We need a hollow-shaft robot joint servo for one rotary axis of our handling machines. Customers run a hose or a spindle straight down the middle, so I want at least 55 mm clear all the way through. Count on 400 a year at a build cost of about €1,500, without sinking big money into tooling.

It should give 16.7 N m at 900 rpm all day and 50 N m in short bursts, and reach 1,450 rpm with hardly any load on 480 V. It turns endlessly both ways, with no backlash, and knows its angle at switch-on, in steps of 5 arc seconds or finer. The load is 20 kg, centred up to 100 mm ahead of the output face. The axis lies level in use but gets tipped upright during set-up. The machine has its own holding brake. Our 380/480 V drive gives 3.6 A continuously and 10 A briefly, reads BiSS-C, and connects by one M23 hybrid cable. Air is up to 40 C and dusty, with some splashing at the front.

Keep it under 12.5 kg, 200 mm long and 200 mm across; the connector may reach 135 mm from the axis. The machine has a 152 mm spigot, just under 3 mm high, round a 142 mm opening, and six M6 threads on a 165 mm circle. You can only get a key in from the motor's side. Our load adaptor is a stepped disc that nests in recesses of 112 and 99 mm, each 10 mm deep, and is held by eight M6 screws equally spaced on 80 mm. A light guard ring hangs on four M6 studs on 127 mm, 90 degrees apart, standing 5 mm proud.

## Design

**Speed rules out a gear**

The continuous point is 16.7 N m at 94.2 rad/s, or 1.57 kW. A hollow strain-wave gear is the usual way to make a joint small, but even at 30:1 its motor would have to turn at 27,000 rpm for 900 rpm out. A low-ratio planetary gear would bring backlash and take length. I drive the load directly: one rotor, one stator, nothing between.

Torque then has to come from diameter. The shaft is bored 68 mm and the hub's spigot narrows that to 62 mm, so a liner with a 3 mm wall still leaves 56 mm for the hose. Outside that come the shaft, magnets and a stator bore of 92 mm. With a 54 mm stack, 16.7 N m asks for a shear stress in the gap of 16.7 / (2π × 0.046² × 0.054) = 23 kPa, and 50 N m asks for 70 kPa. The second is for bursts only.

**A narrow window for the winding**

The drive fixes the torque constant from both sides. 50 N m at 10 A needs at least 5.0 N m/A. 1,450 rpm on 480 V allows at most 331 V per 1,000 rpm. I aim at 327 V per 1,000 rpm, which would give 5.41 N m/A without losses; I count on 5.34. Cold, rated torque then takes 3.13 A and the peak 9.4 A, if the iron doesn't saturate. Magnets 80 K warmer lose some 9% of their flux, making that 3.4 and 10.3 A, and 24 mm of gap at 1 T already puts 2 T in a 12 mm tooth.

Ten poles on twelve slots give 60 cogging steps a turn, where fifteen slots would give 30 larger ones and need three more coils. Each tooth carries 133 turns of 0.71 mm wire, four teeth in series a phase. The mean turn is about 172 mm, so a phase has 92 m of wire and about 4 ohms cold. Hot, at about 5.8 ohms, the copper loses 3 × 3.4² × 5.8 = 200 W. The housing's skin, 0.059 m², sheds only some 35 W at 10 W/m²K and 60 K over the air. Most of the heat must leave through the flange, so the flange is aluminium and the machine's face is part of the cooling. Three thermistors, one on each phase, guard the winding.

The rotor carries ten magnets 3.5 mm thick under a 0.3 mm glass band, 90.6 mm across, which leaves a gap of 0.7 mm. Half a pole's flux, some 12 mm of arc at about 1 T, returns through 7.5 mm of steel at about 1.6 T. I make the rotor in two pieces: a low-carbon yoke under the magnets and a C45 shaft for the load's threads. They press together on two short seats, whose friction has to carry the torque. Two 4 mm dowels back them up with 0.1 mm of play; if the press slips, they take 50 / (2 × 0.041) = 610 N each, or 49 MPa in shear.

**Holding the gap while aluminium grows**

A single crossed-roller bearing at the front would save a seat, but it costs more and leaves the rotor overhung in a 0.7 mm gap. Two thin deep-groove bearings, 100 mm apart, straddle the rotor instead. The load acts 142.5 mm ahead of the front one, so that carries 200 × 242.5 / 100 = 485 N and the rear one 285 N, against ratings of 19.5 kN. The bore sets their size, not the load. The front bearing is located. The rear one floats under a wave spring of about 300 N, more than the 240 N that load and rotor press rearward when the machine is tipped face up. Face down, the two add, and the front bearing takes 540 N endwise.

A steel body would add about 2.5 kg to the aluminium one's 1.3 kg and break the mass limit. But an aluminium seat for the 115 mm bearing would open 115 × 11.5e-6 × 60 = 0.08 mm more than the ring over 60 K. So the body is aluminium, and the bearings sit in a steel shield in front and a steel carrier behind. The shield's 139.98 mm pilots enter 140 mm bores in both flange and housing; at the worst fit their play alone lets the front bearing sit 0.036 mm off centre, and the clamping screws must keep it there as the bores grow.

The stack is shrunk into the housing by 0.1 mm. That grip is gone after 60 to 70 K of warming, and I don't want more because the wall under the screw ports is only 2.9 mm. Three pins therefore enter closed pockets in the middle sheets and hold the stack round and endwise, at 240 N each at peak torque. The carrier has the same weakness, so the rear plate clamps it: carrier band and plate spigot together are 9.0 mm in a step of 8.9, and the six rear screws draw up the difference.

**Shapes that 400 a year can pay for**

Die-casting the body would need an expensive tool, and every seat would still be bored. A fluted extrusion needs only a cheap die, and gives screw ports and the flutes through which a key reaches the mounting screws. Flange, shield, carrier, plate, hub, shaft, yoke and encoder wheel are turned from tube. The bearing retainer and slot liners are laser-cut. Otherwise only pieces with numbers behind them get tools: 43,200 laminations a year are stamped, and the tooth insulators, slot separators and magnet spacers are moulded in PPS. Bearings, magnets, seal, encoder and connector are bought.

**Both ends closed, with a hole through the middle**

At the front a springless PTFE lip runs dry on a 100 mm land of the hub, whose hardening isn't in the model yet, at 7.6 m/s at top speed. I expect about 0.16 N m of drag, or 15 W at 900 rpm. A second lip at the rear would double that, so there two tongues of the encoder wheel run in greased troughs of the plate, with 0.5 mm of radial play and a drain at the bottom. That is meant to stop dust; it isn't watertight.

An absolute magnetic ring, 106 mm across, sits on the wheel and is read at its rim. Twenty bits make steps of 1.2 arc seconds. Nothing that turns is wired. The angled receptacle stands on a flat of the housing. Its power leads plug into a socket on the winding, so it can be changed without cutting a wire. The signals go in a screened cable through their own hole to a sector-shaped board beside the reader.

**Putting it together**

The wound stator drops from the rear into the housing at 120 C and is pinned. The rotor, already carrying its front bearing, shield and retainer, goes in from the front on a guiding fixture, because the magnets pull. Flange, rear bearing, carrier, board and connector follow, then the wheel and reader. The reader's gap is set to 0.3 mm and the motor's zero stored before the plate closes. The hub follows. Its dowel stands off the screws' grid, so it fits one way only. For service, the rear plate gives access to reader and board.

**Against the brief**

- Clear bore: met, 62 mm at the hub.
- Length 173 mm over studs and rear screws, 180 mm across, connector 120 mm from the axis: met (limits 200, 200 and 135 mm).
- Mass: met, 11.3 kg of 12.5 kg.
- 16.7 N m at 900 rpm all day: to be tested. The hot motor draws 3.4 A of 3.6 A before drag and iron loss, and 350 V of 380 V is my estimate, so both must be worked out. The machine's face must take over 165 W; its temperature has to be asked of the buyer.
- 50 N m: missed when hot. 10 A gives 53 N m cold but some 49 N m with warm magnets, before saturation. It needs wider teeth and a longer stack, with the field weakened at top speed; whether the drive can do that is still to be asked.
- 1,450 rpm: to be tested. The winding makes 474 V there, only 6 V under the supply, and a sagging supply won't reach it unless the drive weakens the field.
- Endless turning: met, since nothing that turns is wired.
- No backlash: to be tested. There is no gear, but it rests on the press between yoke and shaft not slipping at 50 N m. Its least grip after tolerances must be worked out.
- Angle at switch-on: met, 1.2 arc second steps. Accuracy is to be tested.
- 20 kg at 100 mm: met; when level, the front bearing takes 485 N radially from the load and 300 N endwise from the spring; tipped face down, it takes 540 N endwise. Its rating is 19.5 kN.
- Drive and cable: met, BiSS-C through one M23 receptacle.
- Machine, adaptor and guard ring: met, with a register of 152 × 3 mm, six M6 on 165 mm, recesses of 112 and 99 mm, each 10 mm deep, and studs on 127 mm, 5 mm proud. The 137 mm hub passes the machine's opening, its own four screws leave the eight load places free, and the mounting screws are captive and driven from behind.
- Dust and splash at 40 C: to be tested.
- €1,500 and low tooling: not costed. The extrusion, turned rings, laser-cut pieces and plain ball bearings serve both; the lamination die and three small moulds are the main outlay. Quotes must settle it before release.

I accept three burdens: each rotor must be balanced with its own hub and wheel, the rear plate's clamp depends on three lengths held within 0.03 mm, and with the power off nothing here holds a load, so the machine's own brake must.

design.py (build123d, millimetres) builds the pieces and their assembly, and ends with product, the parts list, where each made piece names the folder of its shop programs. Its other words: bodies: what moves as one, the first standing still; joins: how the copies of a body hold; joints: a tree, each at 0 in the pose drawn; cables: drawn only; order: each copy with the way it comes from, and how far; show: about six seconds of the product at work; stands: false if it is held, hung or bolted down; mounted: what a wall, door or bench holds; part_of: the larger machine; in_place: wound, tied or threaded where it sits; carries: the load of its use; yearly: how many are made in a year; spec: the ratings, loads, sizes and flows of such a product; drives: what moves each axis; tools: tool points with their payload; tolerances: datums, sizes and fits that matter, by piece. Part 1 of 2:

FILE: design.py
"""Hollow-shaft direct-drive servo joint: 158 frame, 10 poles, 16.7 N m at 900 rpm, 1,450 rpm at most, 380/480 V, no brake.

Round pieces are built about z, which runs from their front face to the rear; x points to the connector.
Angles are clock angles: from the connector, clockwise as seen from the front.
A turned profile lists its corners from front to rear as (diameter, z) or (diameter, z, chamfer).
"""
import math

from build123d import *


# Threads and fits
PITCH = {3: 0.5, 4: 0.7, 5: 0.8, 6: 1.0}
CLEARANCE_HOLE = {3: 3.4, 4: 4.5, 5: 5.5, 6: 6.6}
TAP_RUN_OUT = 3  # pitches drilled beyond a blind thread
DRILL_POINT = 0.3  # of its diameter
LEAD = 0.5  # lead-in of bores, pilots and holes
PILOT_PLAY, PLATE_PLAY = 0.04, 0.12  # of the rotor's pilots and the floating bearing, and of the rear plate's spigot
SHIELD_PLAY = 0.02  # of the shield's pilots, which centre the rotor in the stator and in the flange's register
BEARING_GRIP = 0.02  # m5; the bearings have C3 clearance for it
DOWEL_PLAY = 0.1  # a dowel (m6) is tight in one piece (H7), has this play in the other, and is shut in at both ends
PIN_GRIP = 0.02  # of the pins in the housing's wall
SHRINK = 0.1  # of stator and carrier in the housing; it grips until the housing is some 70 K over the room
RELIEF_W, RELIEF_DEPTH = 2, 0.4  # run-out for the grinding wheel
RUBBER_GRIP = 0.03  # share by which sleeve and grommets are squeezed
CORD, GROOVE_W, GROOVE_DEPTH = 1.5, 2, 1.2  # O-rings, squeezed 20%

# Front flange
FLANGE_D, FLANGE_BORE, FLANGE_T, FLANGE_EDGE = 180, 140, 18, 0.8
AXIS_HEIGHT = FLANGE_D / 2
REGISTER_D, REGISTER_DEPTH = 152, 3
NOTCH_ANGLE, NOTCH_R, NOTCH_CORNER = 10, 12.5, 3
TIE_PCD, TIE_ANGLES = 152, [40 + 60 * k for k in range(6)]
TIE_SIZE, TIE_LENGTH, TIE_SEAT_D, TIE_SEAT_DEPTH = 5, 25, 10, 9
MOUNT_PCD, MOUNT_ANGLES = 165, [25 + 60 * k for k in range(6)]
MOUNT_SIZE, MOUNT_MOUTH_D = 6, 7
MOUNT_SEAT_D, MOUNT_SEAT_DEPTH = 11, 3
MOUNT_LENGTH, MOUNT_THREAD, MOUNT_WAIST, MOUNT_TIP = 25, 10, 4.5, 3  # captive screws, parked with their tips inside the flange
MOUNT_MOUTH_DEPTH = MOUNT_THREAD + 0.5  # a screw leaves the flange's thread before it meets the host's
JACK_PCD, JACK_ANGLES, JACK_SIZE = 168, [60 + 120 * k for k in range(3)], 6
DOWEL_D, DOWEL_ANGLE, DOWEL_DEPTH = 4, 240, 8  # clocks flange, shield and rear plate to the housing
LONG_DOWEL, SHORT_DOWEL, DOWEL_ROOM, PLATE_DOWEL_OUT = 20, 12, 1, 3

# Body outline, shared by housing, front shield and rear plate
BODY_D, FLAT_HEIGHT = 162, 77
FLUTE_R, FLUTE_CORNER = 7, 1.5  # a flute behind each mounting screw and jacking hole
FLUTES = [(MOUNT_PCD, a) for a in MOUNT_ANGLES] + [(JACK_PCD, a) for a in JACK_ANGLES]
PORT_SLOT, PORT_CORNER = 3, 1.5  # open screw ports

# Bearings and shaft seal as (bore, outside, width)
FRONT_BEARING, REAR_BEARING, SEAL = (90, 115, 13), (85, 110, 13), (100, 120, 8)
BALL_D, BALLS = 7, 24
SEAL_LAND, SEAL_CONE_D = 4.5, 94.5  # the hub's land and its lead-in cone, to DIN 3760
SEAL_GRIP = 0.1  # the case is sold 0.2 to 0.35 over size, and the lip is drawn as it lies on the land
SHIM_T = 0.5  # picked so that the front inner ring stands 0.02 proud of the shaft, and the hub clamps both
SPRING_OD, SPRING_ID, SPRING_T, SPRING_HIGH, SPRING_WAVES = 109.5, 103.5, 0.8, 2, 6

# Stator
TEETH, LAMINATIONS, LAMINATION_T = 12, 108, 0.5
TOOTH_ANGLES = [360 / TEETH * k for k in range(TEETH)]
STACK = LAMINATIONS * LAMINATION_T
STATOR_SEAT, STATOR_BORE = 142, 92
TOOTH_W, SLOT_ROOT, SLOT_FLOOR, SLOT_APEX, SLOT_MOUTH, SLOT_LIP, SLOT_CORNER = 12, 48, 64.7, 65.3, 3, 1.3, 0.5
PEG_R, PEG_HOLE, PEG_D, PEG_LENGTH = 66.5, 2.2, 2, 2.5
KEY_W, KEY_DEPTH, KEY_CORNER, KEY_PIN, KEY_ANGLES = 4.1, 2.2, 0.3, 8, JACK_ANGLES  # notches for three pins, which lie flush in the flutes
KEY_SHEETS, KEY_TURN = 10, 60  # only the middle sheets turn their notches to the pins, so these hold the stack endwise too
LINER_T, LINER_BEND, LINER_FLAP, LINER_PROUD = 0.3, 0.3, 5, 3  # 3.3 of creepage from wire to core
BED_H, BED_CORNER, BED_WALL, FOOT_W, FOOT_END, DRAFT = 4.2, 1, 2, 10, 68.5, 1
CHEEK_T, CHEEK_H, CHEEK_W, CHEEK_CORNER, CHEEK_ROOT = 1.6, 12, 18, 3, 0.4
COIL_END, COIL_PLAY, NEEDLE_LANE = 11.5, 0.2, 2.6  # 133 turns of 0.71 wire are 47% copper beside the winding needle's lane
SEPARATOR_T, SEPARATOR_HEAD, SEPARATOR_NOSE, RESIN = 1.2, 6.4, 1.5, 0.05
THERMISTOR, THERMISTOR_R, THERMISTOR_TEETH = (3, 8, 1.5), 61, [3, 5, 6]  # one on each phase

# Rotor
POLES, MAGNET_T, MAGNET_ARC, MAGNET_GLUE, MAGNET_ROOM, BAND_T = 10, 3.5, 31, 0.05, 0.2, 0.3
POLE_ANGLES = [360 / POLES * k for k in range(POLES)]
SPACER_ANGLES = [a + 180 / POLES for a in POLE_ANGLES]
SPACER_H, SPACER_PEG_D, SPACER_PEG_LENGTH, SPACER_PEG_PITCH, SPACER_HOLE, SPACER_HOLE_DEPTH = 3.2, 2.4, 1.7, 40, 2.5, 2
YOKE_D, COLLAR_D, SHOULDER_D, SHOULDER_W = 83, 89, 96, 3.5
SPIGOT_D, SPIGOT_END_D, SPIGOT_GRIP, SPIGOT_SEAT, SPIGOT_RAMP, SEAM_GAP = 75, 74.7, 0.05, 7.5, 1, 0.3  # two short seats: the dowels enter before they grip
DRIVE_PCD, DRIVE_ANGLES, DRIVE_DOWEL, DRIVE_DEPTH = 82, [11.25, 191.25], 28, 10
SHAFT_BORE = 68

# Output hub; its angles count from the first hub screw
HUB_POSE = -16.5
HUB_D, HUB_RIM, HUB_BORE, HUB_EDGE, HUB_NECK = 137, 12, 62, 1.2, 115
HUB_STEPS, HUB_STEP = (112, 99), 10
HUB_PCD, HUB_BLANK, HUB_SCREW_ANGLES = 80, 45, [90 * k for k in range(4)]
HUB_HOLE_ANGLES = [22.5 * k for k in range(16) if 22.5 * k != HUB_BLANK]
HUB_OPEN_ANGLES = [a for a in HUB_HOLE_ANGLES if a not in HUB_SCREW_ANGLES]
HUB_SIZE, HUB_SCREW, HUB_SEAT_D, HUB_SEAT_DEPTH = 6, 16, 14, 10
HUB_OPEN_DEPTH, HUB_TAP, HUB_SPIGOT = 12, 12, 9
HUB_DOWEL_D, HUB_DOWEL, HUB_DOWEL_ANGLE = 5, 16, HUB_BLANK + 4  # off the screws' grid, so the hub goes on one way only
STUD_PCD, STUD_ANGLES, STUD_LENGTH, STUD_GRIP, STUD_POCKET_W = 127, [30 + 90 * k for k in range(4)], 12, 7, 15
RIM_HOLE_ANGLES, RIM_DOWEL_PCD, RIM_DOWEL_ANGLE, RIM_DOWEL_DEPTH = [1, 101, 236], 120, 193.5, 6

# Balancing holes in two planes, the rim's back and the yoke's rear collar: they offset the hub's blank place
BALANCE_D, RIM_BALANCE_PCD, RIM_BALANCE_ANGLES, RIM_BALANCE_DEPTH = 8, 126, [18, 43, 52, 61], 6.1
YOKE_BALANCE_ANGLES, YOKE_BALANCE_DEPTH = [40, 54], 3

# Shield, retainer and rear carrier. Both bearing seats are steel, so their fits hold when the motor is hot.
SHIELD_BOSS, SHIELD_WEB, SHIELD_GROOVE, SHIELD_RECESS, SHIELD_RIM = 128, 108, 20, 136, 3
RETAINER_D, RETAINER_BORE, RETAINER_T = 135, 110, 4
RETAINER_GAP = 0.3  # the outer ring stands proud of the shield, so that the retainer clamps it
RETAINER_PCD, RETAINER_ANGLES, RETAINER_SIZE, RETAINER_SCREW, RETAINER_TAP = 123, [45 + 90 * k for k in range(4)], 4, 12, 9.5
CARRIER_SEAT, CARRIER_BAND, CARRIER_WALL, CARRIER_BOSS, CARRIER_BOSS_H, CARRIER_LIP = 144, 5, 2, 116, 9, 103
CARRIER_SKIRT, CARRIER_PIN_ANGLE, CARRIER_NOTCH_R = 141.6, 250, 69  # the free skirt finds the pin before the band grips
WINDOW_ANGLE, WINDOW_W, WINDOW_FLOOR, WINDOW_CORNER = 6, 34, 58.5, 6
LAND_BORE, LAND_PCD, LAND_H, LEAD_HOLE, LEAD_BORE, LEAD_HOLE_ANGLE, PULLER_ANGLES, PULLER_SIZE = 124, 131, 1, 7, 3, 148, [32, 212], 5

# Feedback
WHEEL_HUB, WHEEL_COLLAR, WHEEL_BORE, WHEEL_SKIRT, WHEEL_GAP = 90, 101, 69, 2.7, 0.8  # the skirt stops 0.3 short of the inner ring
WHEEL_PCD, WHEEL_ANGLES, WHEEL_SIZE, WHEEL_SCREW, WHEEL_TAP = 77, [45 + 90 * k for k in range(4)], 3, 10, 7.5
WHEEL_SEAT_D, WHEEL_SEAT_DEPTH, WHEEL_DOWEL_D, WHEEL_DOWEL, WHEEL_JACK_ANGLES, WHEEL_JACK_SIZE = 6, 3.5, 3, 10, [90, 270], 4
TRACK, TRACK_GRIP = (98, 106, 7), 0.06  # the encoder's ring as (bore, outside, width), on an H7/r6 seat
READER_ANGLE, READER_ARC, READER_GAP, READER_OUTER, READER_EAR, READER_SLOT, READER_HOLE_ANGLES = 185, 36, 0.3, 68.5, 3, 3.8, [-14.5, 14.5]
BOARD_ANGLE, BOARD_ARC, BOARD_INNER, BOARD_OUTER, BOARD_T, BOARD_CORNER = 88, 96, 54.3, 69.5, 1.6, 1
BOARD_HOLE, BOARD_HOLE_ANGLES, BOARD_SIZE, BOARD_SCREW = 3.2, [-29, 2, 21.5], 3, 8
LAND_SCREW_ANGLES = [BOARD_ANGLE + a for a in BOARD_HOLE_ANGLES] + [READER_ANGLE + a for a in READER_HOLE_ANGLES]
JST_GH, PICO_CLASP = (1.25, 3.25, 4, 4.25, 2.45), (1, 2, 5.4, 4.65, 3.5)  # pitch, walls, depth, height, and the mouth's distance from the footprint's origin
SOCKETS = {"Signal": (PICO_CLASP, 8, 61.8, -44), "Reader": (PICO_CLASP, 6, 59.4, 44), "Thermistor": (JST_GH, 2, 65.5, 33)}  # kind, poles, radius, angle
PLUG_OUT, PLUG_WIRE = 2.5, 2

# Rear labyrinth, packed with grease: two tongues of the encoder wheel, as (inside, outside), run in grooves of the rear plate
TONGUES, TONGUE_H, TONGUE_PLAY, DRAIN_D, DRAIN_ANGLE = [(84, 88), (94, TRACK[0])], 3, 0.5, 2.5, 180
PLATE_TROUGHS = [(inside - 2 * TONGUE_PLAY, outside + 2 * TONGUE_PLAY) for inside, outside in TONGUES]

# Rear plate, badge and connector (angled M23 receptacle, 28 mm base)
PLATE_T, PLATE_BORE = 5, 70
PLATE_SPIGOT, PLATE_RECESS, PLATE_RELIEF = 4, 138, 1.5
PLATE_GAP = 0.1  # the spigot meets the carrier before the plate meets the housing, so the screws clamp the carrier on its shoulder
BADGE_W, BADGE_LENGTH, BADGE_T, BADGE_CORNER = 17, 50, 1.5, 3
BASE_W, BASE_H, BASE_EAR, BASE_HOLES, BASE_SIZE = 28, 10, 4.5, 22.6, 3
BASE_SCREW, BASE_TAP, BASE_RUN_OUT = 8, 4.25, 1.5  # blind, since they lie outside the O-ring
POWER_AT, POWER_HOLE, SIGNAL_AT, SIGNAL_HOLE, BUSH_LENGTH = (1.3, -4.7), 10, (4.3, 4.8), 8, 5  # a hole each under the base
COUPLER_D, COUPLER_NOSE, COUPLER_DEPTH, COUPLER_JOINT, COUPLER_TOP, COUPLER_POLES = 9, 7, 5, 7, 14, 2.2  # the winding's plug and socket
EARTH_AT, EARTH_SIZE, EARTH_SCREW, EARTH_SWING = (-5.5, 1.3), 4, 8, 65  # beside them, on bare metal
LUG_T, LUG_BARREL, LUG_H, LOCK_WASHER = 0.75, 6.1, 7.3, (4.1, 7, 1.2)  # the washer is drawn flat and without its split
NECK_D, NECK_H, BARREL_D, BARREL_AXIS, BARREL_FRONT, BARREL_BACK, BARREL_RISE = 27, 13, 27.4, 27, -22, 15, 1.8
LID_PROUD, LID_CORNER, LID_SEAM = 0.3, 2.5, [(BARREL_FRONT, 33), (3, 33), (4, 34), (8, 34), (11, 31), (11, NECK_H)]
MOUTH_FRONT, MOUTH_D, MOUTH_THREAD, MOUTH_BORE = -40.7, 21.6, 23, 19.5
INSERT_FRONT, INSERT_BACK, CONTACT_TIP, CONTACT_TAIL, BASE_ORING = -30, -19, -38, -16, 22
POWER_CONTACTS = {"U": (-5.5, -1), "W": (-2.2, -5), "V": (2.2, -5), "earth": (5.5, -1)}
SCREEN_AT, SCREEN_D, SCREEN_BORE, SIGNAL_PCD, SIGNAL_PINS, SIGNAL_PIN_D = (0, 4.5), 8.4, 7.4, 4.4, 8, 0.6  # the screened module
PHASE_WIRE, LINK_WIRE, THERMISTOR_WIRE, SIGNAL_CABLE, READER_CABLE = 1.8, 1.6, 1.2, 3.7, 3  # over their sleeves and jackets

# Stations: how far each front face lies behind the flange's face
AT_HUB, AT_SHIELD, AT_SHAFT, AT_HOUSING, AT_YOKE, AT_STACK, AT_SEAM = -22, 4, 14, 22, 33, 45.5, 70
AT_BADGE, AT_BALANCE, AT_CARRIER, AT_CONNECTOR, AT_YOKE_END, AT_LAND, AT_PLATE = 30, 107, 114, 122.5, 130, 131.5, 138
AT_RETAINER = AT_SHAFT + FRONT_BEARING[2]
AT_KEY = AT_STACK + STACK / 2
AT_COIL_END = AT_STACK + STACK + COIL_END
AT_WHEEL = AT_YOKE_END - WHEEL_SKIRT
AT_SPIGOT = AT_PLATE - PLATE_SPIGOT
AT_BAND = AT_SPIGOT - CARRIER_BAND
AT_CARRIER_PIN = AT_BAND + CARRIER_BAND / 2

SHIELD_FACE, SHIELD_PLATE, SHIELD_PLATE_T = AT_RETAINER - RETAINER_GAP - AT_SHIELD, FLANGE_T - AT_SHIELD, AT_HOUSING - FLANGE_T
SHIELD_LENGTH = SHIELD_FACE + SHIELD_RIM
HOUSING_LENGTH = AT_PLATE - PLATE_GAP - AT_HOUSING
FRONT_TAP = TIE_SEAT_DEPTH + TIE_LENGTH - AT_HOUSING + 2
REAR_TAP = TIE_LENGTH - PLATE_T + 2
FRONT_DOWEL_HOLE, REAR_DOWEL_HOLE = DOWEL_DEPTH + DOWEL_ROOM, SHORT_DOWEL - PLATE_DOWEL_OUT + DOWEL_ROOM
CARRIER_LENGTH, LAND = AT_SPIGOT - AT_CARRIER, AT_LAND - AT_CARRIER
HUB_FLOOR, HUB_BACK, HUB_LAND = 2 * HUB_STEP, AT_SHAFT - AT_HUB, AT_SHIELD - AT_HUB - RELIEF_W
SHAFT_LENGTH, SHAFT_JOURNAL, SHAFT_STOP = AT_SEAM - AT_SHAFT, FRONT_BEARING[2] + SHIM_T, AT_YOKE - AT_SHAFT
YOKE_LENGTH, YOKE_JOURNAL, YOKE_BED, YOKE_SOCKET = AT_YOKE_END - AT_YOKE, AT_CARRIER - AT_YOKE, AT_STACK - AT_YOKE, AT_SEAM + SEAM_GAP - AT_YOKE
SPACER_HOLES = [AT_KEY - AT_YOKE + side * SPACER_PEG_PITCH / 2 for side in (-1, 1)]
PLATE_DOWEL_HOLE = PLATE_DOWEL_OUT + 0.5
WHEEL_FACE, WHEEL_BACK = AT_LAND - AT_WHEEL, AT_PLATE - WHEEL_GAP - AT_WHEEL
WHEEL_LENGTH = WHEEL_BACK + TONGUE_H
HOUSING_PINS = [*[(JACK_PCD / 2 - FLUTE_R, a, AT_KEY) for a in KEY_ANGLES], (BODY_D / 2, CARRIER_PIN_ANGLE, AT_CARRIER_PIN)]  # radius, angle, station

# Turned profiles
FLANGE_INSIDE = [(REGISTER_D, 0), (REGISTER_D, REGISTER_DEPTH), (FLANGE_BORE, REGISTER_DEPTH, LEAD), (FLANGE_BORE, FLANGE_T, LEAD)]
SHIELD_OUTSIDE = [(SHIELD_BOSS, 0, LEAD), (SHIELD_BOSS, SEAL[2]), (FLANGE_BORE - SHIELD_PLAY, SEAL[2], 1), (FLANGE_BORE - SHIELD_PLAY, SHIELD_LENGTH, 1)]
SHIELD_INSIDE = [(SEAL[1], 0, 1), (SEAL[1], SEAL[2]), (SHIELD_WEB, SEAL[2]), (SHIELD_WEB, AT_SHAFT - AT_SHIELD), (FRONT_BEARING[1], AT_SHAFT - AT_SHIELD),
                 (FRONT_BEARING[1], SHIELD_FACE, LEAD), (SHIELD_RECESS, SHIELD_FACE), (SHIELD_RECESS, SHIELD_LENGTH, 0.3)]
HOUSING_INSIDE = [(FLANGE_BORE, 0, 1), (FLANGE_BORE, AT_STACK - AT_HOUSING), (STATOR_SEAT, AT_STACK - AT_HOUSING),
                  (STATOR_SEAT, AT_BAND - AT_HOUSING, 0.3), (CARRIER_SEAT, AT_BAND - AT_HOUSING), (CARRIER_SEAT, HOUSING_LENGTH, LEAD)]
CARRIER_OUTSIDE = [(CARRIER_BOSS, 0, LEAD), (CARRIER_BOSS, CARRIER_BOSS_H), (CARRIER_SKIRT, CARRIER_BOSS_H, LEAD), (CARRIER_SKIRT, AT_BAND - AT_CARRIER),
                   (CARRIER_SEAT + SHRINK, AT_BAND - AT_CARRIER, 0.3), (CARRIER_SEAT + SHRINK, CARRIER_LENGTH)]
CARRIER_INSIDE = [(REAR_BEARING[1] + PILOT_PLAY, 0, 1), (REAR_BEARING[1] + PILOT_PLAY, REAR_BEARING[2] + SPRING_HIGH), (CARRIER_LIP, REAR_BEARING[2] + SPRING_HIGH),
                  (CARRIER_LIP, LAND - LAND_H), (LAND_BORE, LAND - LAND_H), (LAND_BORE, LAND), (CARRIER_SEAT - 2 * CARRIER_WALL, LAND),
                  (CARRIER_SEAT - 2 * CARRIER_WALL, CARRIER_LENGTH, 0.3)]
PLATE_OUTSIDE = [(CARRIER_SEAT - PLATE_PLAY, 0, LEAD), (CARRIER_SEAT - PLATE_PLAY, PLATE_SPIGOT + PLATE_T)]
PLATE_INSIDE = [(PLATE_RECESS, 0, 0.3), (PLATE_RECESS, PLATE_SPIGOT), (PLATE_BORE, PLATE_SPIGOT, LEAD), (PLATE_BORE, PLATE_SPIGOT + PLATE_T, LEAD)]
HUB_OUTSIDE = [(HUB_D, 0, HUB_EDGE), (HUB_D, HUB_RIM, LEAD), (HUB_NECK, HUB_RIM), (HUB_NECK, HUB_LAND, 1), (SEAL[0], HUB_LAND), (SEAL[0], HUB_LAND + RELIEF_W + SEAL_LAND),
               (SEAL_CONE_D, HUB_BACK), (SHAFT_BORE - PILOT_PLAY, HUB_BACK), (SHAFT_BORE - PILOT_PLAY, HUB_BACK + HUB_SPIGOT, LEAD)]
HUB_INSIDE = [(HUB_STEPS[0], 0, HUB_EDGE), (HUB_STEPS[0], HUB_STEP, LEAD), (HUB_STEPS[1], HUB_STEP, HUB_EDGE), (HUB_STEPS[1], HUB_FLOOR, LEAD),
              (HUB_BORE, HUB_FLOOR, HUB_EDGE), (HUB_BORE, HUB_BACK + HUB_SPIGOT, LEAD)]
SHAFT_OUTSIDE = [(FRONT_BEARING[0] + BEARING_GRIP, 0, 0.8), (FRONT_BEARING[0] + BEARING_GRIP, SHAFT_JOURNAL), (SHOULDER_D, SHAFT_JOURNAL),
                 (SHOULDER_D, SHAFT_JOURNAL + SHOULDER_W, LEAD), (COLLAR_D, SHAFT_JOURNAL + SHOULDER_W), (COLLAR_D, SHAFT_STOP, LEAD),
                 (SPIGOT_D + SPIGOT_GRIP, SHAFT_STOP), (SPIGOT_D + SPIGOT_GRIP, SHAFT_STOP + SPIGOT_SEAT),
                 (SPIGOT_END_D + SPIGOT_GRIP, SHAFT_STOP + SPIGOT_SEAT + SPIGOT_RAMP), (SPIGOT_END_D + SPIGOT_GRIP, SHAFT_LENGTH, LEAD)]
SHAFT_INSIDE = [(SHAFT_BORE, 0, LEAD), (SHAFT_BORE, SHAFT_LENGTH, LEAD)]
YOKE_OUTSIDE = [(COLLAR_D, 0, LEAD), (COLLAR_D, YOKE_JOURNAL), (REAR_BEARING[0] + BEARING_GRIP, YOKE_JOURNAL), (REAR_BEARING[0] + BEARING_GRIP, YOKE_LENGTH, 0.8)]
YOKE_INSIDE = [(SPIGOT_D, 0, LEAD), (SPIGOT_D, YOKE_SOCKET - SPIGOT_SEAT - SPIGOT_RAMP), (SPIGOT_END_D, YOKE_SOCKET - SPIGOT_SEAT), (SPIGOT_END_D, YOKE_SOCKET),
               (SHAFT_BORE, YOKE_SOCKET, LEAD), (SHAFT_BORE, YOKE_LENGTH, LEAD)]
WHEEL_OUTSIDE = [(WHEEL_HUB, 0, LEAD), (WHEEL_HUB, WHEEL_SKIRT), (WHEEL_COLLAR, WHEEL_SKIRT, 0.3), (WHEEL_COLLAR, WHEEL_FACE),
                 (TRACK[0] + TRACK_GRIP, WHEEL_FACE), (TRACK[0] + TRACK_GRIP, WHEEL_LENGTH, LEAD)]
WHEEL_INSIDE = [(REAR_BEARING[0] + BEARING_GRIP + PILOT_PLAY, 0, 0.3), (REAR_BEARING[0] + BEARING_GRIP + PILOT_PLAY, WHEEL_SKIRT),
                (WHEEL_BORE, WHEEL_SKIRT, 0.3), (WHEEL_BORE, WHEEL_BACK, 0.3), (TONGUES[0][0], WHEEL_BACK), (TONGUES[0][0], WHEEL_LENGTH, 0.3)]

# Grooves as (root diameter, front z, width)
SHIELD_GROOVES = [(FLANGE_BORE - 2 * GROOVE_DEPTH, SHIELD_GROOVE, GROOVE_W)]
HOUSING_RELIEF = (STATOR_SEAT + 2 * RELIEF_DEPTH, AT_STACK - AT_HOUSING, RELIEF_W)
PLATE_GROOVES = [(CARRIER_SEAT - 2 * GROOVE_DEPTH, PLATE_SPIGOT - GROOVE_W, GROOVE_W)]
HUB_GROOVES = [(SEAL[0] - 2 * RELIEF_DEPTH, HUB_LAND, RELIEF_W)]
SHAFT_GROOVES = [(FRONT_BEARING[0] - 2 * RELIEF_DEPTH, SHAFT_JOURNAL - RELIEF_W, RELIEF_W), (SPIGOT_D - 2 * RELIEF_DEPTH, SHAFT_STOP, RELIEF_W)]
YOKE_GROOVES = [(YOKE_D, YOKE_BED - MAGNET_ROOM, STACK + 2 * MAGNET_ROOM), (REAR_BEARING[0] - 2 * RELIEF_DEPTH, YOKE_JOURNAL, RELIEF_W)]

UP = (Align.CENTER, Align.CENTER, Align.MIN)
FROM_FRONT, FROM_REAR, INWARD = 0, 180, (0, -90, 0)


def polar(radius, angle):
    return radius * math.cos(math.radians(angle)), radius * math.sin(math.radians(angle))


def corners(profile, inside=False):
    """The profile as (radius, z) points, with its chamfers cut."""
    points = [Vector(c[0] / 2, c[1]) for c in profile]
    face = Vector(1 if inside else -1, 0)
    ends = [points[0] + face, *points, points[-1] + face]
    out = []
    for before, point, after, corner in zip(ends, points, ends[2:], profile):
        out += [point + (other - point).normalized() * corner[2] for other in (before, after)] if len(corner) > 2 else [point]
    return [(p.X, p.Y) for p in out]


def half_section(profile, inside=False):
    """The area between the axis and a profile, to be revolved."""
    points = corners(profile, inside)
    with BuildSketch(Plane.XZ) as section:
        Polygon((0, points[0][1]), *points, (0, points[-1][1]), align=None)
    return section.sketch


def groove_sections(grooves, depth=5):
    with BuildSketch(Plane.XZ) as section:
        for root, z, width in grooves:
            with Locations((root / 2, z)):
                Rectangle(depth, width, align=(Align.MIN, Align.MIN))
    return section.sketch


def on_circle(pcd, angles, z, side):
    """Places on a bolt circle in the face at z, each looking into the piece."""
    return Locations(*[Location((*polar(pcd / 2, a), z), (side, 0, 0)) for a in angles])


def on_rim(radius, angle, z):
    """A place on a round face, looking to the axis."""
    return Rot(0, 0, angle) * Location((radius, 0, z), INWARD)


def annulus(inside, outside, z):
    with BuildSketch(Plane.XY.offset(z)) as area:
        Circle(outside / 2)
        Circle(inside / 2, mode=Mode.SUBTRACT)
    return area.sketch


def bore(d, depth, lead=0):
    Cylinder(d / 2, depth, align=UP, mode=Mode.SUBTRACT)
    if lead:
        Cone(d / 2 + lead, d / 2, lead, align=UP, mode=Mode.SUBTRACT)


def drilled(d, depth):
    """A blind hole that ends in the drill's point."""
    bore(d, depth)
    with Locations((0, 0, depth)):
        Cone(d / 2, 0, DRILL_POINT * d, align=UP, mode=Mode.SUBTRACT)


def blind_thread(size, depth, lead=0.3, run_out=TAP_RUN_OUT):
    bore(size - PITCH[size], depth + run_out * PITCH[size])
    bore(size, depth, lead)


def corners_at(sketch, radius):
    return [v for v in sketch.vertices() if abs(math.hypot(v.X, v.Y) - radius) < 0.01 and abs(v.Y) > 0.01]


def body_outline(flat=True, ports=False):
    with BuildSketch() as outline:
        Circle(BODY_D / 2)
        with Locations(*[polar(pcd / 2, a) for pcd, a in FLUTES]):
            Circle(FLUTE_R, mode=Mode.SUBTRACT)
        fillet(corners_at(outline, BODY_D / 2), FLUTE_CORNER)
        if ports:
            with PolarLocations(TIE_PCD / 2, len(TIE_ANGLES), TIE_ANGLES[0]):
                Circle((TIE_SIZE - PITCH[TIE_SIZE]) / 2, mode=Mode.SUBTRACT)
                Rectangle(BODY_D - TIE_PCD, PORT_SLOT, align=(Align.MIN, Align.CENTER), mode=Mode.SUBTRACT)
            mouths = [Vector(polar(BODY_D / 2, a)) for a in TIE_ANGLES]
            fillet([v for v in corners_at(outline, BODY_D / 2) if min((Vector(v) - m).length for m in mouths) < PORT_SLOT], PORT_CORNER)
        if flat:
            with Locations((FLAT_HEIGHT, 0)):
                Rectangle(BODY_D, BODY_D, align=(Align.MIN, Align.CENTER), mode=Mode.SUBTRACT)
    return outline.sketch


def make_front_flange():
    with BuildPart() as flange:
        with BuildSketch() as outline:
            Circle(FLANGE_D / 2)
            with Locations(polar(FLANGE_D / 2, NOTCH_ANGLE)):
                Circle(NOTCH_R, mode=Mode.SUBTRACT)
            fillet(corners_at(outline, FLANGE_D / 2), NOTCH_CORNER)
        extrude(amount=FLANGE_T)
        chamfer(flange.faces().filter_by(Axis.Z).edges(), FLANGE_EDGE)
        revolve(half_section(FLANGE_INSIDE, True), Axis.Z, mode=Mode.SUBTRACT)
        with on_circle(TIE_PCD, TIE_ANGLES, 0, FROM_FRONT):
            bore(TIE_SEAT_D, TIE_SEAT_DEPTH, 0.3)
            bore(CLEARANCE_HOLE[TIE_SIZE], FLANGE_T)
        with on_circle(MOUNT_PCD, MOUNT_ANGLES, 0, FROM_FRONT):
            bore(MOUNT_MOUTH_D, MOUNT_MOUTH_DEPTH, LEAD)
            bore(MOUNT_SIZE, FLANGE_T)
        with on_circle(MOUNT_PCD, MOUNT_ANGLES, FLANGE_T, FROM_REAR):
            bore(MOUNT_SEAT_D, MOUNT_SEAT_DEPTH)
        with on_circle(JACK_PCD, JACK_ANGLES, 0, FROM_FRONT):
            bore(JACK_SIZE, FLANGE_T, LEAD)
        with on_circle(TIE_PCD, [DOWEL_ANGLE], FLANGE_T, FROM_REAR):
            bore(DOWEL_D + DOWEL_PLAY, DOWEL_DEPTH + DOWEL_ROOM, 0.3)
    return flange.part


def make_front_shield():
    with BuildPart() as shield:
        revolve(half_section(SHIELD_OUTSIDE), Axis.Z)
        extrude(Plane.XY.offset(SHIELD_PLATE) * body_outline(), SHIELD_PLATE_T)
        revolve(half_section(SHIELD_INSIDE, True), Axis.Z, mode=Mode.SUBTRACT)
        revolve(groove_sections(SHIELD_GROOVES), Axis.Z, mode=Mode.SUBTRACT)
        with on_circle(TIE_PCD, TIE_ANGLES, SHIELD_PLATE, FROM_FRONT):
            bore(CLEARANCE_HOLE[TIE_SIZE], SHIELD_PLATE_T)
        with on_circle(TIE_PCD, [DOWEL_ANGLE], SHIELD_PLATE, FROM_FRONT):
            bore(DOWEL_D + DOWEL_PLAY, SHIELD_PLATE_T)
        with on_circle(RETAINER_PCD, RETAINER_ANGLES, SHIELD_FACE, FROM_REAR):
            blind_thread(RETAINER_SIZE, RETAINER_TAP)
    return shield.part


def make_housing():
    with BuildPart() as housing:
        extrude(body_outline(ports=True), HOUSING_LENGTH)
        revolve(half_section(HOUSING_INSIDE, True), Axis.Z, mode=Mode.SUBTRACT)
        with Locations((0, 0, HOUSING_RELIEF[1])):  # lets the stack's sharp rim reach its shoulder
            bore(HOUSING_RELIEF[0], RELIEF_W)
        for z, side, depth, dowel_depth in ((0, FROM_FRONT, FRONT_TAP, FRONT_DOWEL_HOLE), (HOUSING_LENGTH, FROM_REAR, REAR_TAP, REAR_DOWEL_HOLE)):
            with on_circle(TIE_PCD, TIE_ANGLES, z, side):
                bore(TIE_SIZE, depth)
            with on_circle(TIE_PCD, [DOWEL_ANGLE], z, side):
                bore(DOWEL_D, dowel_depth, 0.3)
        with Locations(on_rim(FLAT_HEIGHT, 0, AT_CONNECTOR - AT_HOUSING)):
            for (across, along), d, lead in ((POWER_AT, POWER_HOLE, 0.3), (SIGNAL_AT, SIGNAL_HOLE, 0.3), (EARTH_AT, EARTH_SIZE, 0)):
                with Locations((along, across)):
                    bore(d, BASE_H, lead)
            with GridLocations(BASE_HOLES, BASE_HOLES, 2, 2):
                blind_thread(BASE_SIZE, BASE_TAP, 0, BASE_RUN_OUT)
        with Locations(*[on_rim(radius, angle, y - AT_HOUSING) for radius, angle, y in HOUSING_PINS]):  # pins for stator and carrier
            with Locations((0, 0, -LEAD)):
                bore(DOWEL_D - PIN_GRIP, SHORT_DOWEL, LEAD + 0.3)
    return housing.part


def make_rear_plate():
    with BuildPart() as plate:
        revolve(half_section(PLATE_OUTSIDE), Axis.Z)
        revolve(groove_sections(PLATE_GROOVES), Axis.Z, mode=Mode.SUBTRACT)
        extrude(Plane.XY.offset(PLATE_SPIGOT) * body_outline(flat=False), PLATE_T)
        revolve(half_section(PLATE_INSIDE, True), Axis.Z, mode=Mode.SUBTRACT)
        extrude(annulus(PLATE_TROUGHS[1][1], PLATE_RECESS, PLATE_SPIGOT), PLATE_RELIEF, mode=Mode.SUBTRACT)  # room for encoder and board
        for trough in PLATE_TROUGHS:
            extrude(annulus(*trough, PLATE_SPIGOT), TONGUE_H, mode=Mode.SUBTRACT)
        with on_circle(sum(PLATE_TROUGHS[0]) / 2, [DRAIN_ANGLE], PLATE_SPIGOT, FROM_FRONT):  # drains the first trough
            bore(DRAIN_D, PLATE_T)
        with on_circle(TIE_PCD, TIE_ANGLES, PLATE_SPIGOT, FROM_FRONT):
            bore(CLEARANCE_HOLE[TIE_SIZE], PLATE_T)
        with on_circle(TIE_PCD, [DOWEL_ANGLE], PLATE_SPIGOT, FROM_FRONT):
            bore(DOWEL_D + DOWEL_PLAY, PLATE_DOWEL_HOLE)
    return plate.part


def make_rear_carrier():
    with BuildPart() as carrier:
        revolve(half_section(CARRIER_OUTSIDE), Axis.Z)
        revolve(half_section(CARRIER_INSIDE, True), Axis.Z, mode=Mode.SUBTRACT)
        with BuildSketch():
            with PolarLocations(WINDOW_FLOOR, 1, WINDOW_ANGLE):  # window for the leads, open to the rim
                RectangleRounded(WINDOW_W, WINDOW_W, WINDOW_CORNER, align=(Align.MIN, Align.CENTER))
            with PolarLocations(CARRIER_NOTCH_R - KEY_W / 2, 1, CARRIER_PIN_ANGLE):  # notch that slides over the housing's pin
                SlotOverall(3 * KEY_W, KEY_W, align=(Align.MIN, Align.CENTER))
        extrude(amount=CARRIER_LENGTH, mode=Mode.SUBTRACT)
        # Threads for board and reader, the way for the thermistors' plug, and threads to pull the carrier by
        for d, angles in ((BOARD_SIZE, LAND_SCREW_ANGLES), (LEAD_HOLE, [LEAD_HOLE_ANGLE]), (PULLER_SIZE, PULLER_ANGLES)):
            with on_circle(LAND_PCD, angles, LAND, FROM_REAR):
                bore(d, LAND - CARRIER_BOSS_H, 0.3)
    return carrier.part


def make_bearing_retainer():
    with BuildPart() as retainer:
        with BuildSketch():
            Circle(RETAINER_D / 2)
            Circle(RETAINER_BORE / 2, mode=Mode.SUBTRACT)
        extrude(amount=RETAINER_T)
        with Locations((0, 0, RETAINER_T)), PolarLocations(RETAINER_PCD / 2, len(RETAINER_ANGLES), RETAINER_ANGLES[0]):
            CounterSinkHole(CLEARANCE_HOLE[RETAINER_SIZE] / 2, 1.12 * RETAINER_SIZE, counter_sink_angle=90)
    return retainer.part


def make_output_hub():
    with BuildPart() as hub:
        revolve(half_section(HUB_OUTSIDE), Axis.Z)
        revolve(half_section(HUB_INSIDE, True), Axis.Z, mode=Mode.SUBTRACT)
        revolve(groove_sections(HUB_GROOVES), Axis.Z, mode=Mode.SUBTRACT)
        with on_circle(HUB_PCD, HUB_HOLE_ANGLES, HUB_FLOOR, FROM_FRONT):
            bore(HUB_SEAT_D, HUB_SEAT_DEPTH)
            bore(CLEARANCE_HOLE[HUB_SIZE], HUB_BACK - HUB_FLOOR)
        with on_circle(HUB_PCD, HUB_OPEN_ANGLES, HUB_FLOOR, FROM_FRONT):  # for the load's own screws
            bore(HUB_SEAT_D, HUB_OPEN_DEPTH)
        with on_circle(STUD_PCD, STUD_ANGLES + RIM_HOLE_ANGLES, 0, FROM_FRONT):
            bore(HUB_SIZE, HUB_RIM, 0.3)
        with on_circle(RIM_DOWEL_PCD, [RIM_DOWEL_ANGLE], 0, FROM_FRONT):
            bore(DOWEL_D, RIM_DOWEL_DEPTH, 0.3)
        with BuildSketch(Plane.XY.offset(STUD_GRIP)):  # pockets for the studs' heads
            with PolarLocations(HUB_NECK / 2 + LEAD, len(STUD_ANGLES), STUD_ANGLES[0]):
                SlotOverall(2 * STUD_POCKET_W, STUD_POCKET_W, align=(Align.MIN, Align.CENTER))
        extrude(amount=HUB_RIM - STUD_GRIP, mode=Mode.SUBTRACT)
        with on_circle(HUB_PCD, [HUB_DOWEL_ANGLE], HUB_BACK, FROM_REAR):
            bore(HUB_DOWEL_D + DOWEL_PLAY, HUB_DOWEL / 2 + DOWEL_ROOM, 0.3)
        with on_circle(RIM_BALANCE_PCD, RIM_BALANCE_ANGLES, HUB_RIM, FROM_REAR):
            bore(BALANCE_D, RIM_BALANCE_DEPTH)
    return hub.part


def make_output_shaft():
    with BuildPart() as shaft:
        revolve(half_section(SHAFT_OUTSIDE), Axis.Z)
        revolve(half_section(SHAFT_INSIDE, True), Axis.Z, mode=Mode.SUBTRACT)
        revolve(groove_sections(SHAFT_GROOVES), Axis.Z, mode=Mode.SUBTRACT)
        with on_circle(HUB_PCD, HUB_HOLE_ANGLES, 0, FROM_FRONT):
            blind_thread(HUB_SIZE, HUB_TAP)
        with on_circle(HUB_PCD, [HUB_DOWEL_ANGLE], 0, FROM_FRONT):
            bore(HUB_DOWEL_D, HUB_DOWEL / 2 + DOWEL_ROOM, 0.3)
        with on_circle(DRIVE_PCD, DRIVE_ANGLES, 0, FROM_FRONT):
            bore(DOWEL_D, SHAFT_STOP, 0.3)
    return shaft.part


def make_rotor_yoke():
    with BuildPart() as yoke:
        revolve(half_section(YOKE_OUTSIDE), Axis.Z)
        revolve(half_section(YOKE_INSIDE, True), Axis.Z, mode=Mode.SUBTRACT)
        revolve(groove_sections(YOKE_GROOVES), Axis.Z, mode=Mode.SUBTRACT)
        with on_circle(DRIVE_PCD, DRIVE_ANGLES, 0, FROM_FRONT):
            bore(DOWEL_D + DOWEL_PLAY, DRIVE_DEPTH, 0.3)
        with on_circle(WHEEL_PCD, WHEEL_ANGLES, YOKE_LENGTH, FROM_REAR):
            blind_thread(WHEEL_SIZE, WHEEL_TAP)
        with on_circle(WHEEL_PCD, [0], YOKE_LENGTH, FROM_REAR):
            bore(WHEEL_DOWEL_D, WHEEL_DOWEL / 2 + DOWEL_ROOM, 0.3)
        with Locations(*[on_rim(YOKE_D / 2, a, z) for a in SPACER_ANGLES for z in SPACER_HOLES]):
            drilled(SPACER_HOLE, SPACER_HOLE_DEPTH)
        with Locations(*[on_rim(COLLAR_D / 2, a, AT_BALANCE - AT_YOKE) for a in YOKE_BALANCE_ANGLES]):
            drilled(BALANCE_D, YOKE_BALANCE_DEPTH)
    return yoke.part


def make_encoder_wheel():
    with BuildPart() as wheel:
        revolve(half_section(WHEEL_OUTSIDE), Axis.Z)
        revolve(half_section(WHEEL_INSIDE, True), Axis.Z, mode=Mode.SUBTRACT)
        extrude(annulus(TONGUES[0][1], TONGUES[1][0], WHEEL_BACK), TONGUE_H, mode=Mode.SUBTRACT)
        with on_circle(WHEEL_PCD, WHEEL_JACK_ANGLES, WHEEL_BACK, FROM_REAR):  # two screws here bear on the yoke and push the wheel off
            bore(WHEEL_JACK_SIZE, WHEEL_BACK - WHEEL_SKIRT, 0.3)
        with on_circle(WHEEL_PCD, WHEEL_ANGLES, WHEEL_BACK, FROM_REAR):
            bore(WHEEL_SEAT_D, WHEEL_SEAT_DEPTH)
            bore(CLEARANCE_HOLE[WHEEL_SIZE], WHEEL_BACK - WHEEL_SKIRT)
        with on_circle(WHEEL_PCD, [0], WHEEL_SKIRT, FROM_FRONT):
            bore(WHEEL_DOWEL_D + DOWEL_PLAY, WHEEL_DOWEL / 2 + DOWEL_ROOM, 0.3)
    return wheel.part


def slot_outline():
    """A slot that lies along x, from its mouth round to its mouth."""
    half = 180 / TEETH
    on_tooth = lambda along, across: tuple(Vector(along, -across).rotate(Axis.Z, half))[:2]
    side = [(STATOR_BORE / 2 - 1, SLOT_MOUTH / 2), (STATOR_BORE / 2 + SLOT_LIP, SLOT_MOUTH / 2), on_tooth(SLOT_ROOT, TOOTH_W / 2), on_tooth(SLOT_FLOOR, TOOTH_W / 2)]
    return [(x, -y) for x, y in side] + [(SLOT_APEX, 0)] + side[::-1]


def make_lamination():
    with BuildSketch() as slot:
        Polygon(*slot_outline(), align=None)
        fillet(slot.vertices().filter_by_position(Axis.X, STATOR_BORE / 2 + SLOT_LIP + 0.1, STATOR_SEAT), SLOT_CORNER)
    with BuildPart() as lamination:
        with BuildSketch():
            Circle((STATOR_SEAT + SHRINK) / 2)
            Circle(STATOR_BORE / 2, mode=Mode.SUBTRACT)
            with PolarLocations(0, TEETH, 180 / TEETH):
                add(slot.sketch, mode=Mode.SUBTRACT)
            with PolarLocations(PEG_R, TEETH):
                Circle(PEG_HOLE / 2, mode=Mode.SUBTRACT)
            with PolarLocations(STATOR_SEAT / 2, len(KEY_ANGLES), KEY_ANGLES[0]):
                RectangleRounded(2 * KEY_DEPTH, KEY_W, KEY_CORNER, mode=Mode.SUBTRACT)
        extrude(amount=LAMINATION_T)
    return lamination.part


def liner_path():
    """The folds of a slot liner's outer face, from flap to flap."""
    wall = [Vector(p) for p in slot_outline()[1:-1]]
    flap = lambda root, lip: root + (lip - root).normalized() * LINER_FLAP
    return [flap(wall[1], wall[0]), *wall[1:-1], flap(wall[-2], wall[-1])]


def make_slot_liner():
    with BuildPart() as liner:
        with BuildSketch():
            with BuildLine() as folds:
                FilletPolyline(*liner_path(), radius=LINER_BEND + LINER_T)
                offset(amount=LINER_T, side=Side.LEFT)
            make_face()
        extrude(amount=STACK + 2 * LINER_PROUD)
    return liner.part


def make_slot_separator():  # its web parts the two coils of a slot; its head lies on the liner's flaps and shuts the mouth
    lip, root = [Vector(p) for p in slot_outline()[-2:-4:-1]]
    over_flap = lambda y: (lip.X + (y - lip.Y) * (root.X - lip.X) / (root.Y - lip.Y) + LINER_T + RESIN, y)
    edge, tip = over_flap(SEPARATOR_HEAD / 2), SLOT_APEX - LINER_T - COIL_PLAY
    side = [over_flap(lip.Y), edge, (edge[0] + SEPARATOR_T, edge[1]), (edge[0] + SEPARATOR_T, SEPARATOR_T / 2), (tip, SEPARATOR_T / 2)]
    with BuildPart() as separator:
        with BuildSketch():
            Polygon(*[(x, -y) for x, y in side], *side[::-1], align=None)
        extrude(amount=STACK + 2 * COIL_END)
        with BuildSketch(Plane.YZ) as nose:
            Rectangle(SEPARATOR_HEAD, STACK + 2 * COIL_END, align=(Align.CENTER, Align.MIN))
            chamfer(nose.vertices(), SEPARATOR_NOSE)
        extrude(amount=tip, mode=Mode.INTERSECT)
    return separator.part


def make_tooth_insulator():  # about its peg, x pointing outward; its bed lies between the cuffs of two liners
    inner, outer = SLOT_ROOT + LINER_T - PEG_R, SLOT_FLOOR - LINER_T - PEG_R
    with BuildPart() as insulator:
        with BuildSketch(Plane.XY.offset(LINER_PROUD)):  # cheeks that hold the coil's end
            with Locations((inner - CHEEK_T / 2, 0), (outer + CHEEK_T / 2, 0)):
                Rectangle(CHEEK_T, CHEEK_W)
        extrude(amount=CHEEK_H - LINER_PROUD, taper=DRAFT)
        fillet(insulator.edges().group_by(Axis.Z)[-1].filter_by(Axis.X), CHEEK_CORNER)
        with BuildSketch(Plane.YZ.offset(inner - CHEEK_T / 2)) as bed:  # the bed that the wire bends over
            Rectangle(TOOTH_W, BED_H, align=(Align.CENTER, Align.MIN))
            fillet(bed.vertices().group_by(Axis.Y)[-1], BED_CORNER)
        extrude(amount=outer - inner + CHEEK_T)
        fillet([e for e in insulator.edges() if abs(e.center().Z - BED_H) < 0.01 and abs(e.center().Y) < 0.01], CHEEK_ROOT)
        with BuildSketch(), Locations(((inner + outer) / 2, 0)):  # cored to an even wall
            RectangleRounded(outer - inner + CHEEK_T - 2 * BED_WALL, TOOTH_W - 2 * BED_WALL, BED_CORNER)
        extrude(amount=BED_H - BED_WALL, taper=DRAFT, mode=Mode.SUBTRACT)
        fillet(insulator.edges().filter_by_position(Axis.Z, BED_H - BED_WALL - 0.01, BED_H - BED_WALL + 0.01), CHEEK_ROOT)
        with BuildSketch() as foot:
            with Locations((outer + CHEEK_T / 2, 0)):
                Rectangle(FOOT_END - PEG_R - outer - CHEEK_T / 2, FOOT_W, align=(Align.MIN, Align.CENTER))
            fillet(foot.vertices().group_by(Axis.X)[-1], CHEEK_CORNER)
        extrude(amount=LINER_PROUD)
        Cylinder(PEG_D / 2, PEG_LENGTH, align=(Align.CENTER, Align.CENTER, Align.MAX))
        chamfer(insulator.edges().group_by(Axis.Z)[0], 0.3)
    return insulator.part


def coil_back(across):
    """How far out a coil reaches, so far from its tooth's middle: it follows the slot's floor."""
    floor, apex = SLOT_FLOOR - LINER_T - COIL_PLAY, polar(SLOT_APEX - LINER_T - COIL_PLAY, 180 / TEETH)
    return floor + (apex[0] - floor) * (across - TOOTH_W / 2) / (apex[1] - TOOTH_W / 2)


def make_coil():  # on a tooth that lies along x; its turns are drawn as one block
    inner, outer, half = SLOT_ROOT + LINER_T + COIL_PLAY, coil_back(TOOTH_W / 2), math.pi / TEETH
    width = lambda x: 2 * x * math.tan(half) - NEEDLE_LANE / math.cos(half)
    side = [(inner, width(outer)), (coil_back(width(outer)), width(outer)), (outer, TOOTH_W / 2)]
    with BuildPart() as coil:
        for x in (inner, outer):
            with BuildSketch(Plane.YZ.offset(x)):
                RectangleRounded(width(x), STACK + 2 * COIL_END, COIL_END - BED_H)
        loft()
        with BuildSketch():
            Polygon(*[(x, -y) for x, y in side], *side[::-1], align=None)
        extrude(amount=STACK, both=True, mode=Mode.INTERSECT)
        with BuildSketch(Plane.YZ.offset(inner)):
            RectangleRounded(TOOTH_W + 2 * (LINER_T + RESIN), STACK + 2 * BED_H, BED_H - LINER_PROUD)
        extrude(amount=outer - inner, mode=Mode.SUBTRACT)
    return coil.part


def make_magnet():  # magnetised radially, north and south outward in turn round the yoke
    with BuildPart() as magnet:
        with BuildSketch(Plane.XZ.rotated((0, 0, -MAGNET_ARC / 2))):
            with Locations((YOKE_D / 2 + MAGNET_GLUE, 0)):
                Rectangle(MAGNET_T - MAGNET_GLUE, STACK, align=(Align.MIN, Align.MIN))
        revolve(axis=Axis.Z, revolution_arc=MAGNET_ARC)
    return magnet.part

def make_magnet_spacer():  # pegged to the yoke between two magnets, it sets their pitch; z points to the axis
    flank = math.tan(math.radians(180 / POLES - MAGNET_ARC / 2))
    side = [((YOKE_D / 2 + height) * flank - MAGNET_GLUE, -height) for height in (MAGNET_GLUE, SPACER_H)]
    with BuildPart() as spacer:
        with BuildSketch(Plane.YZ):
            Polygon(*[(-y, z) for y, z in side], *side[::-1], align=None)
        extrude(amount=STACK / 2, both=True)
        with Locations((0, 0, -MAGNET_GLUE)), GridLocations(SPACER_PEG_PITCH, 0, 2, 1):
            Cylinder(SPACER_PEG_D / 2, SPACER_PEG_LENGTH, align=UP)
        chamfer(spacer.edges().group_by(Axis.Z)[-1], 0.3)
    return spacer.part


def sector(inner, outer, arc):
    with BuildSketch() as area:
        Circle(outer)
        Circle(inner, mode=Mode.SUBTRACT)
        Polygon((0, 0), polar(2 * outer, -arc / 2), (2 * outer, 0), polar(2 * outer, arc / 2), align=None, mode=Mode.INTERSECT)
    return area.sketch


def make_sensor_board():
    with BuildPart() as board:
        extrude(sector(BOARD_INNER, BOARD_OUTER, BOARD_ARC), BOARD_T)
        fillet([e for e in board.edges().filter_by(Axis.Z) if abs(e.center().Y) > 1], BOARD_CORNER)
        with on_circle(LAND_PCD, BOARD_HOLE_ANGLES, 0, FROM_FRONT):
            bore(BOARD_HOLE, BOARD_T)
    return board.part


# Bought parts


def ring(bore_d, outside, height, lead=0):
    with BuildPart() as part:
        Cylinder(outside / 2, height, align=UP)
        with on_circle(0, [0], height, FROM_REAR):
            bore(bore_d, height, lead)
    return part.part


def screw(size, length, head, waist=None):
    """ISO 4762 "cap", ISO 7380 "button" or ISO 10642 "countersunk"; waist: (diameter, length) of a captive screw's thin shank."""
    r, tip = size / 2, min(0.12 * size, 0.6)
    if head == "cap":
        wide, key = {3: (2.75, 2.5), 4: (3.5, 3), 5: (4.25, 4), 6: (5, 5)}[size]
        top, crown = size, [(wide, 0), (wide, 0.9 * size), (wide - 0.1 * size, size)]
    elif head == "button":
        wide, key, top = 0.95 * size, {3: 2, 4: 2.5, 5: 3}[size], 0.55 * size
        crown = [(wide, 0), (wide, 0.15 * top), (0.9 * wide, 0.4 * top), (0.68 * wide, 0.75 * top), (0.42 * wide, top)]
    else:
        key, top, crown = 2.5, 0, [(r, -0.62 * size), (1.12 * size, 0)]
    neck = [(r, -waist[1]), (waist[0] / 2, -waist[1]), (waist[0] / 2, 0)] if waist else [] if head == "countersunk" else [(r, 0)]
    with BuildPart() as part:
        with BuildSketch(Plane.XZ):
            Polygon((0, -length), (r - tip, -length), (r, tip - length), *neck, *crown, (0, top), align=None)
        revolve(axis=Axis.Z)
        with BuildSketch(Plane.XY.offset(top)):
            RegularPolygon(key / 2, 6, major_radius=False)
        extrude(amount=-(0.55 if head == "cap" else 0.35) * size, mode=Mode.SUBTRACT)
    return part.part


def dowel(d, length):
    with BuildPart() as pin:
        Cylinder(d / 2, length, align=UP)
        chamfer(pin.edges().filter_by(GeomType.CIRCLE), d / 10)
    return pin.part


def o_ring(bore_d):
    with BuildPart() as part:
        Torus((bore_d + CORD) / 2, CORD / 2)
    return part.part


def bearing_ring(size, outer):
    pitch, width = (size[0] + size[1]) / 4, size[2]
    near, far = (pitch + 0.35 * BALL_D, size[1] / 2) if outer else (pitch - 0.35 * BALL_D, size[0] / 2)
    with BuildPart() as part:
        with BuildSketch(Plane.XZ) as section:
            with Locations(((near + far) / 2, width / 2)):
                Rectangle(abs(far - near), width)
            chamfer([v for v in section.vertices() if abs(v.X - far) < 0.01], 0.8)
            with Locations((pitch, width / 2)):
                Circle(0.505 * BALL_D, mode=Mode.SUBTRACT)
            if outer:  # its two seals, which run clear of the inner ring
                with Locations((pitch + 0.3, 1), (pitch + 0.3, width - 1)):
                    Rectangle(0.7 * BALL_D, 0.6)
        revolve(axis=Axis.Z)
    return part.part


def bearing_balls(size):
    pitch = (size[0] + size[1]) / 4
    with BuildPart() as balls:
        with BuildSketch(Plane.XZ):  # the cage
            with Locations((pitch, size[2] / 2)):
                Rectangle(0.35 * BALL_D, 0.2 * BALL_D)
        revolve(axis=Axis.Z)
        with Locations((0, 0, size[2] / 2)), PolarLocations(pitch, BALLS):
            Sphere(BALL_D / 2)
    return balls.part


def make_wave_spring():
    wave = (SPRING_HIGH - SPRING_T) / 2
    rim = lambda d: Edge.make_spline([(*polar(d / 2, a), wave + wave * math.cos(math.radians(SPRING_WAVES * a))) for a in range(0, 360, 5)], periodic=True)
    with BuildPart() as spring:
        extrude(Face.make_surface_from_curves(rim(SPRING_ID), rim(SPRING_OD)), SPRING_T, dir=(0, 0, 1))
    return spring.part


def make_shaft_seal():  # a steel case that clamps one PTFE lip, turned to the outside
    r, h, w = SEAL[0] / 2, (SEAL[1] + SEAL_GRIP - SEAL[0]) / 2, SEAL[2]
    case = [(0.3, 0.55), (0.82, 0.55), (0.82, 0), (1, 0), (1, 0.94), (0.95, 1), (0.3, 1), (0.3, 0.85)]
    lip = [(0.2, 0.83), (0.06, 0.68), (0, 0.45), (0, 0.15), (0.08, 0.15), (0.08, 0.44), (0.13, 0.62), (0.22, 0.72), (0.3, 0.74)]
    with BuildPart() as seal:
        with BuildSketch(Plane.XZ):
            Polygon(*[(r + a * h, b * w) for a, b in case + lip], align=None)
        revolve(axis=Axis.Z)
    return seal.part


def make_thermistor():
    with BuildPart() as part:
        Box(*THERMISTOR, align=UP)
        fillet(part.edges().filter_by(Axis.Y), 0.6)
    return part.part


def make_encoder_reader():  # its ears are slotted, so that the gap to the ring is set with a feeler
    inner = TRACK[1] / 2 + READER_GAP
    with BuildPart() as reader:
        extrude(sector(inner, READER_OUTER, READER_ARC), READER_EAR)
        extrude(sector(inner, LAND_BORE / 2, READER_ARC), TRACK[2])
        extrude(sector(inner, READER_OUTER, READER_ARC / 2), TRACK[2])
        with BuildSketch(), Locations(*[Rot(0, 0, a) * Pos(LAND_PCD / 2, 0) for a in READER_HOLE_ANGLES]):
            SlotOverall(READER_SLOT, BOARD_HOLE)
        extrude(amount=READER_EAR, mode=Mode.SUBTRACT)
    return reader.part


def make_badge():  # domed resin, left blank
    with BuildPart() as badge:
        with BuildSketch():
            RectangleRounded(BADGE_W, BADGE_LENGTH, BADGE_CORNER, align=(Align.CENTER, Align.MIN))
        extrude(amount=BADGE_T)
        fillet(badge.edges().group_by(Axis.Z)[-1], BADGE_T - 0.2)
    return badge.part


def make_earth_terminal():  # M4 crimp ring, its barrel bent upright
    with BuildPart() as terminal:
        with BuildSketch():
            Circle(4)
            Rectangle(LUG_BARREL - 1.05, 2.8, align=(Align.MIN, Align.CENTER))
            Circle(2.15, mode=Mode.SUBTRACT)
        extrude(amount=LUG_T)
        with Locations((LUG_BARREL - 1.05, 0)):
            Box(LUG_T, 2.8, 3, align=(Align.MAX, Align.CENTER, Align.MIN))
        with BuildSketch(Plane.XY.offset(LUG_H)):
            with Locations((LUG_BARREL, 0)):
                Circle(1.7)
                Circle(1, mode=Mode.SUBTRACT)
        extrude(amount=-4.8)
    return terminal.part


def plug_room(kind, poles, play=0):
    """The section of a board plug, with the rib that keys it."""
    with BuildSketch(Plane.XZ) as section:
        with Locations((0, 0.6 - play)):
            Rectangle(kind[0] * (poles + 1) + 2 * play, 2.6 + 2 * play, align=(Align.CENTER, Align.MIN))
            Rectangle(2 + 2 * play, 3.1 + 2 * play, align=(Align.CENTER, Align.MIN))
    return section.sketch


def board_socket(name):  # side entry; its mouth lies at y = 0 and looks to -y
    kind, poles = SOCKETS[name][:2]
    pitch, walls, depth, height, _ = kind
    with BuildPart() as socket:
        Box(pitch * poles + walls, depth, height, align=(Align.CENTER, Align.MIN, Align.MIN))
        extrude(plug_room(kind, poles, 0.02), depth - 1, dir=(0, 1, 0), mode=Mode.SUBTRACT)
    return socket.part


def board_plug(name):
    kind, poles = SOCKETS[name][:2]
    with BuildPart() as plug:
        extrude(plug_room(kind, poles), kind[2] - 1, dir=(0, 1, 0))
        extrude(plug_room(kind, poles), PLUG_OUT, dir=(0, -1, 0))
    return plug.part


def coupler_nose(play=0):
    """The section of the power plug's nose, with the flat that keys it."""
    with BuildSketch(Plane.XY.offset(COUPLER_JOINT - COUPLER_DEPTH)) as section:
        Circle(COUPLER_NOSE / 2 + play)
        with Locations((0.4 * COUPLER_NOSE + play, 0)):
            Rectangle(COUPLER_D, COUPLER_D, align=(Align.MIN, Align.CENTER), mode=Mode.SUBTRACT)
    return section.sketch


def make_power_socket():  # on the winding's three leads; z = 0 is the housing's flat
    with BuildPart() as socket:
        with Locations((0, 0, -BUSH_LENGTH)):
            Cylinder(COUPLER_D / 2, BUSH_LENGTH + COUPLER_JOINT, align=UP)
        chamfer(socket.edges().filter_by(GeomType.CIRCLE), 0.3)
        extrude(coupler_nose(0.02), COUPLER_DEPTH, mode=Mode.SUBTRACT)
    return socket.part


def make_power_plug():  # on the receptacle's three pigtails
    with BuildPart() as plug:
        with Locations((0, 0, COUPLER_JOINT)):
            Cylinder(COUPLER_D / 2, COUPLER_TOP - COUPLER_JOINT, align=UP)
        extrude(coupler_nose(), COUPLER_DEPTH)
        chamfer(plug.edges().group_by(Axis.Z)[0] + plug.edges().group_by(Axis.Z)[-1], 0.3)
    return plug.part


def grommet(bore_d, hole, length):  # slit, to go round a cable behind its plug
    with BuildPart() as part:
        extrude(annulus(bore_d, hole * (1 + RUBBER_GRIP), 0), length)
        Box(hole, 0.1, length, align=(Align.MIN, Align.CENTER, Align.MIN), mode=Mode.SUBTRACT)
    return part.part
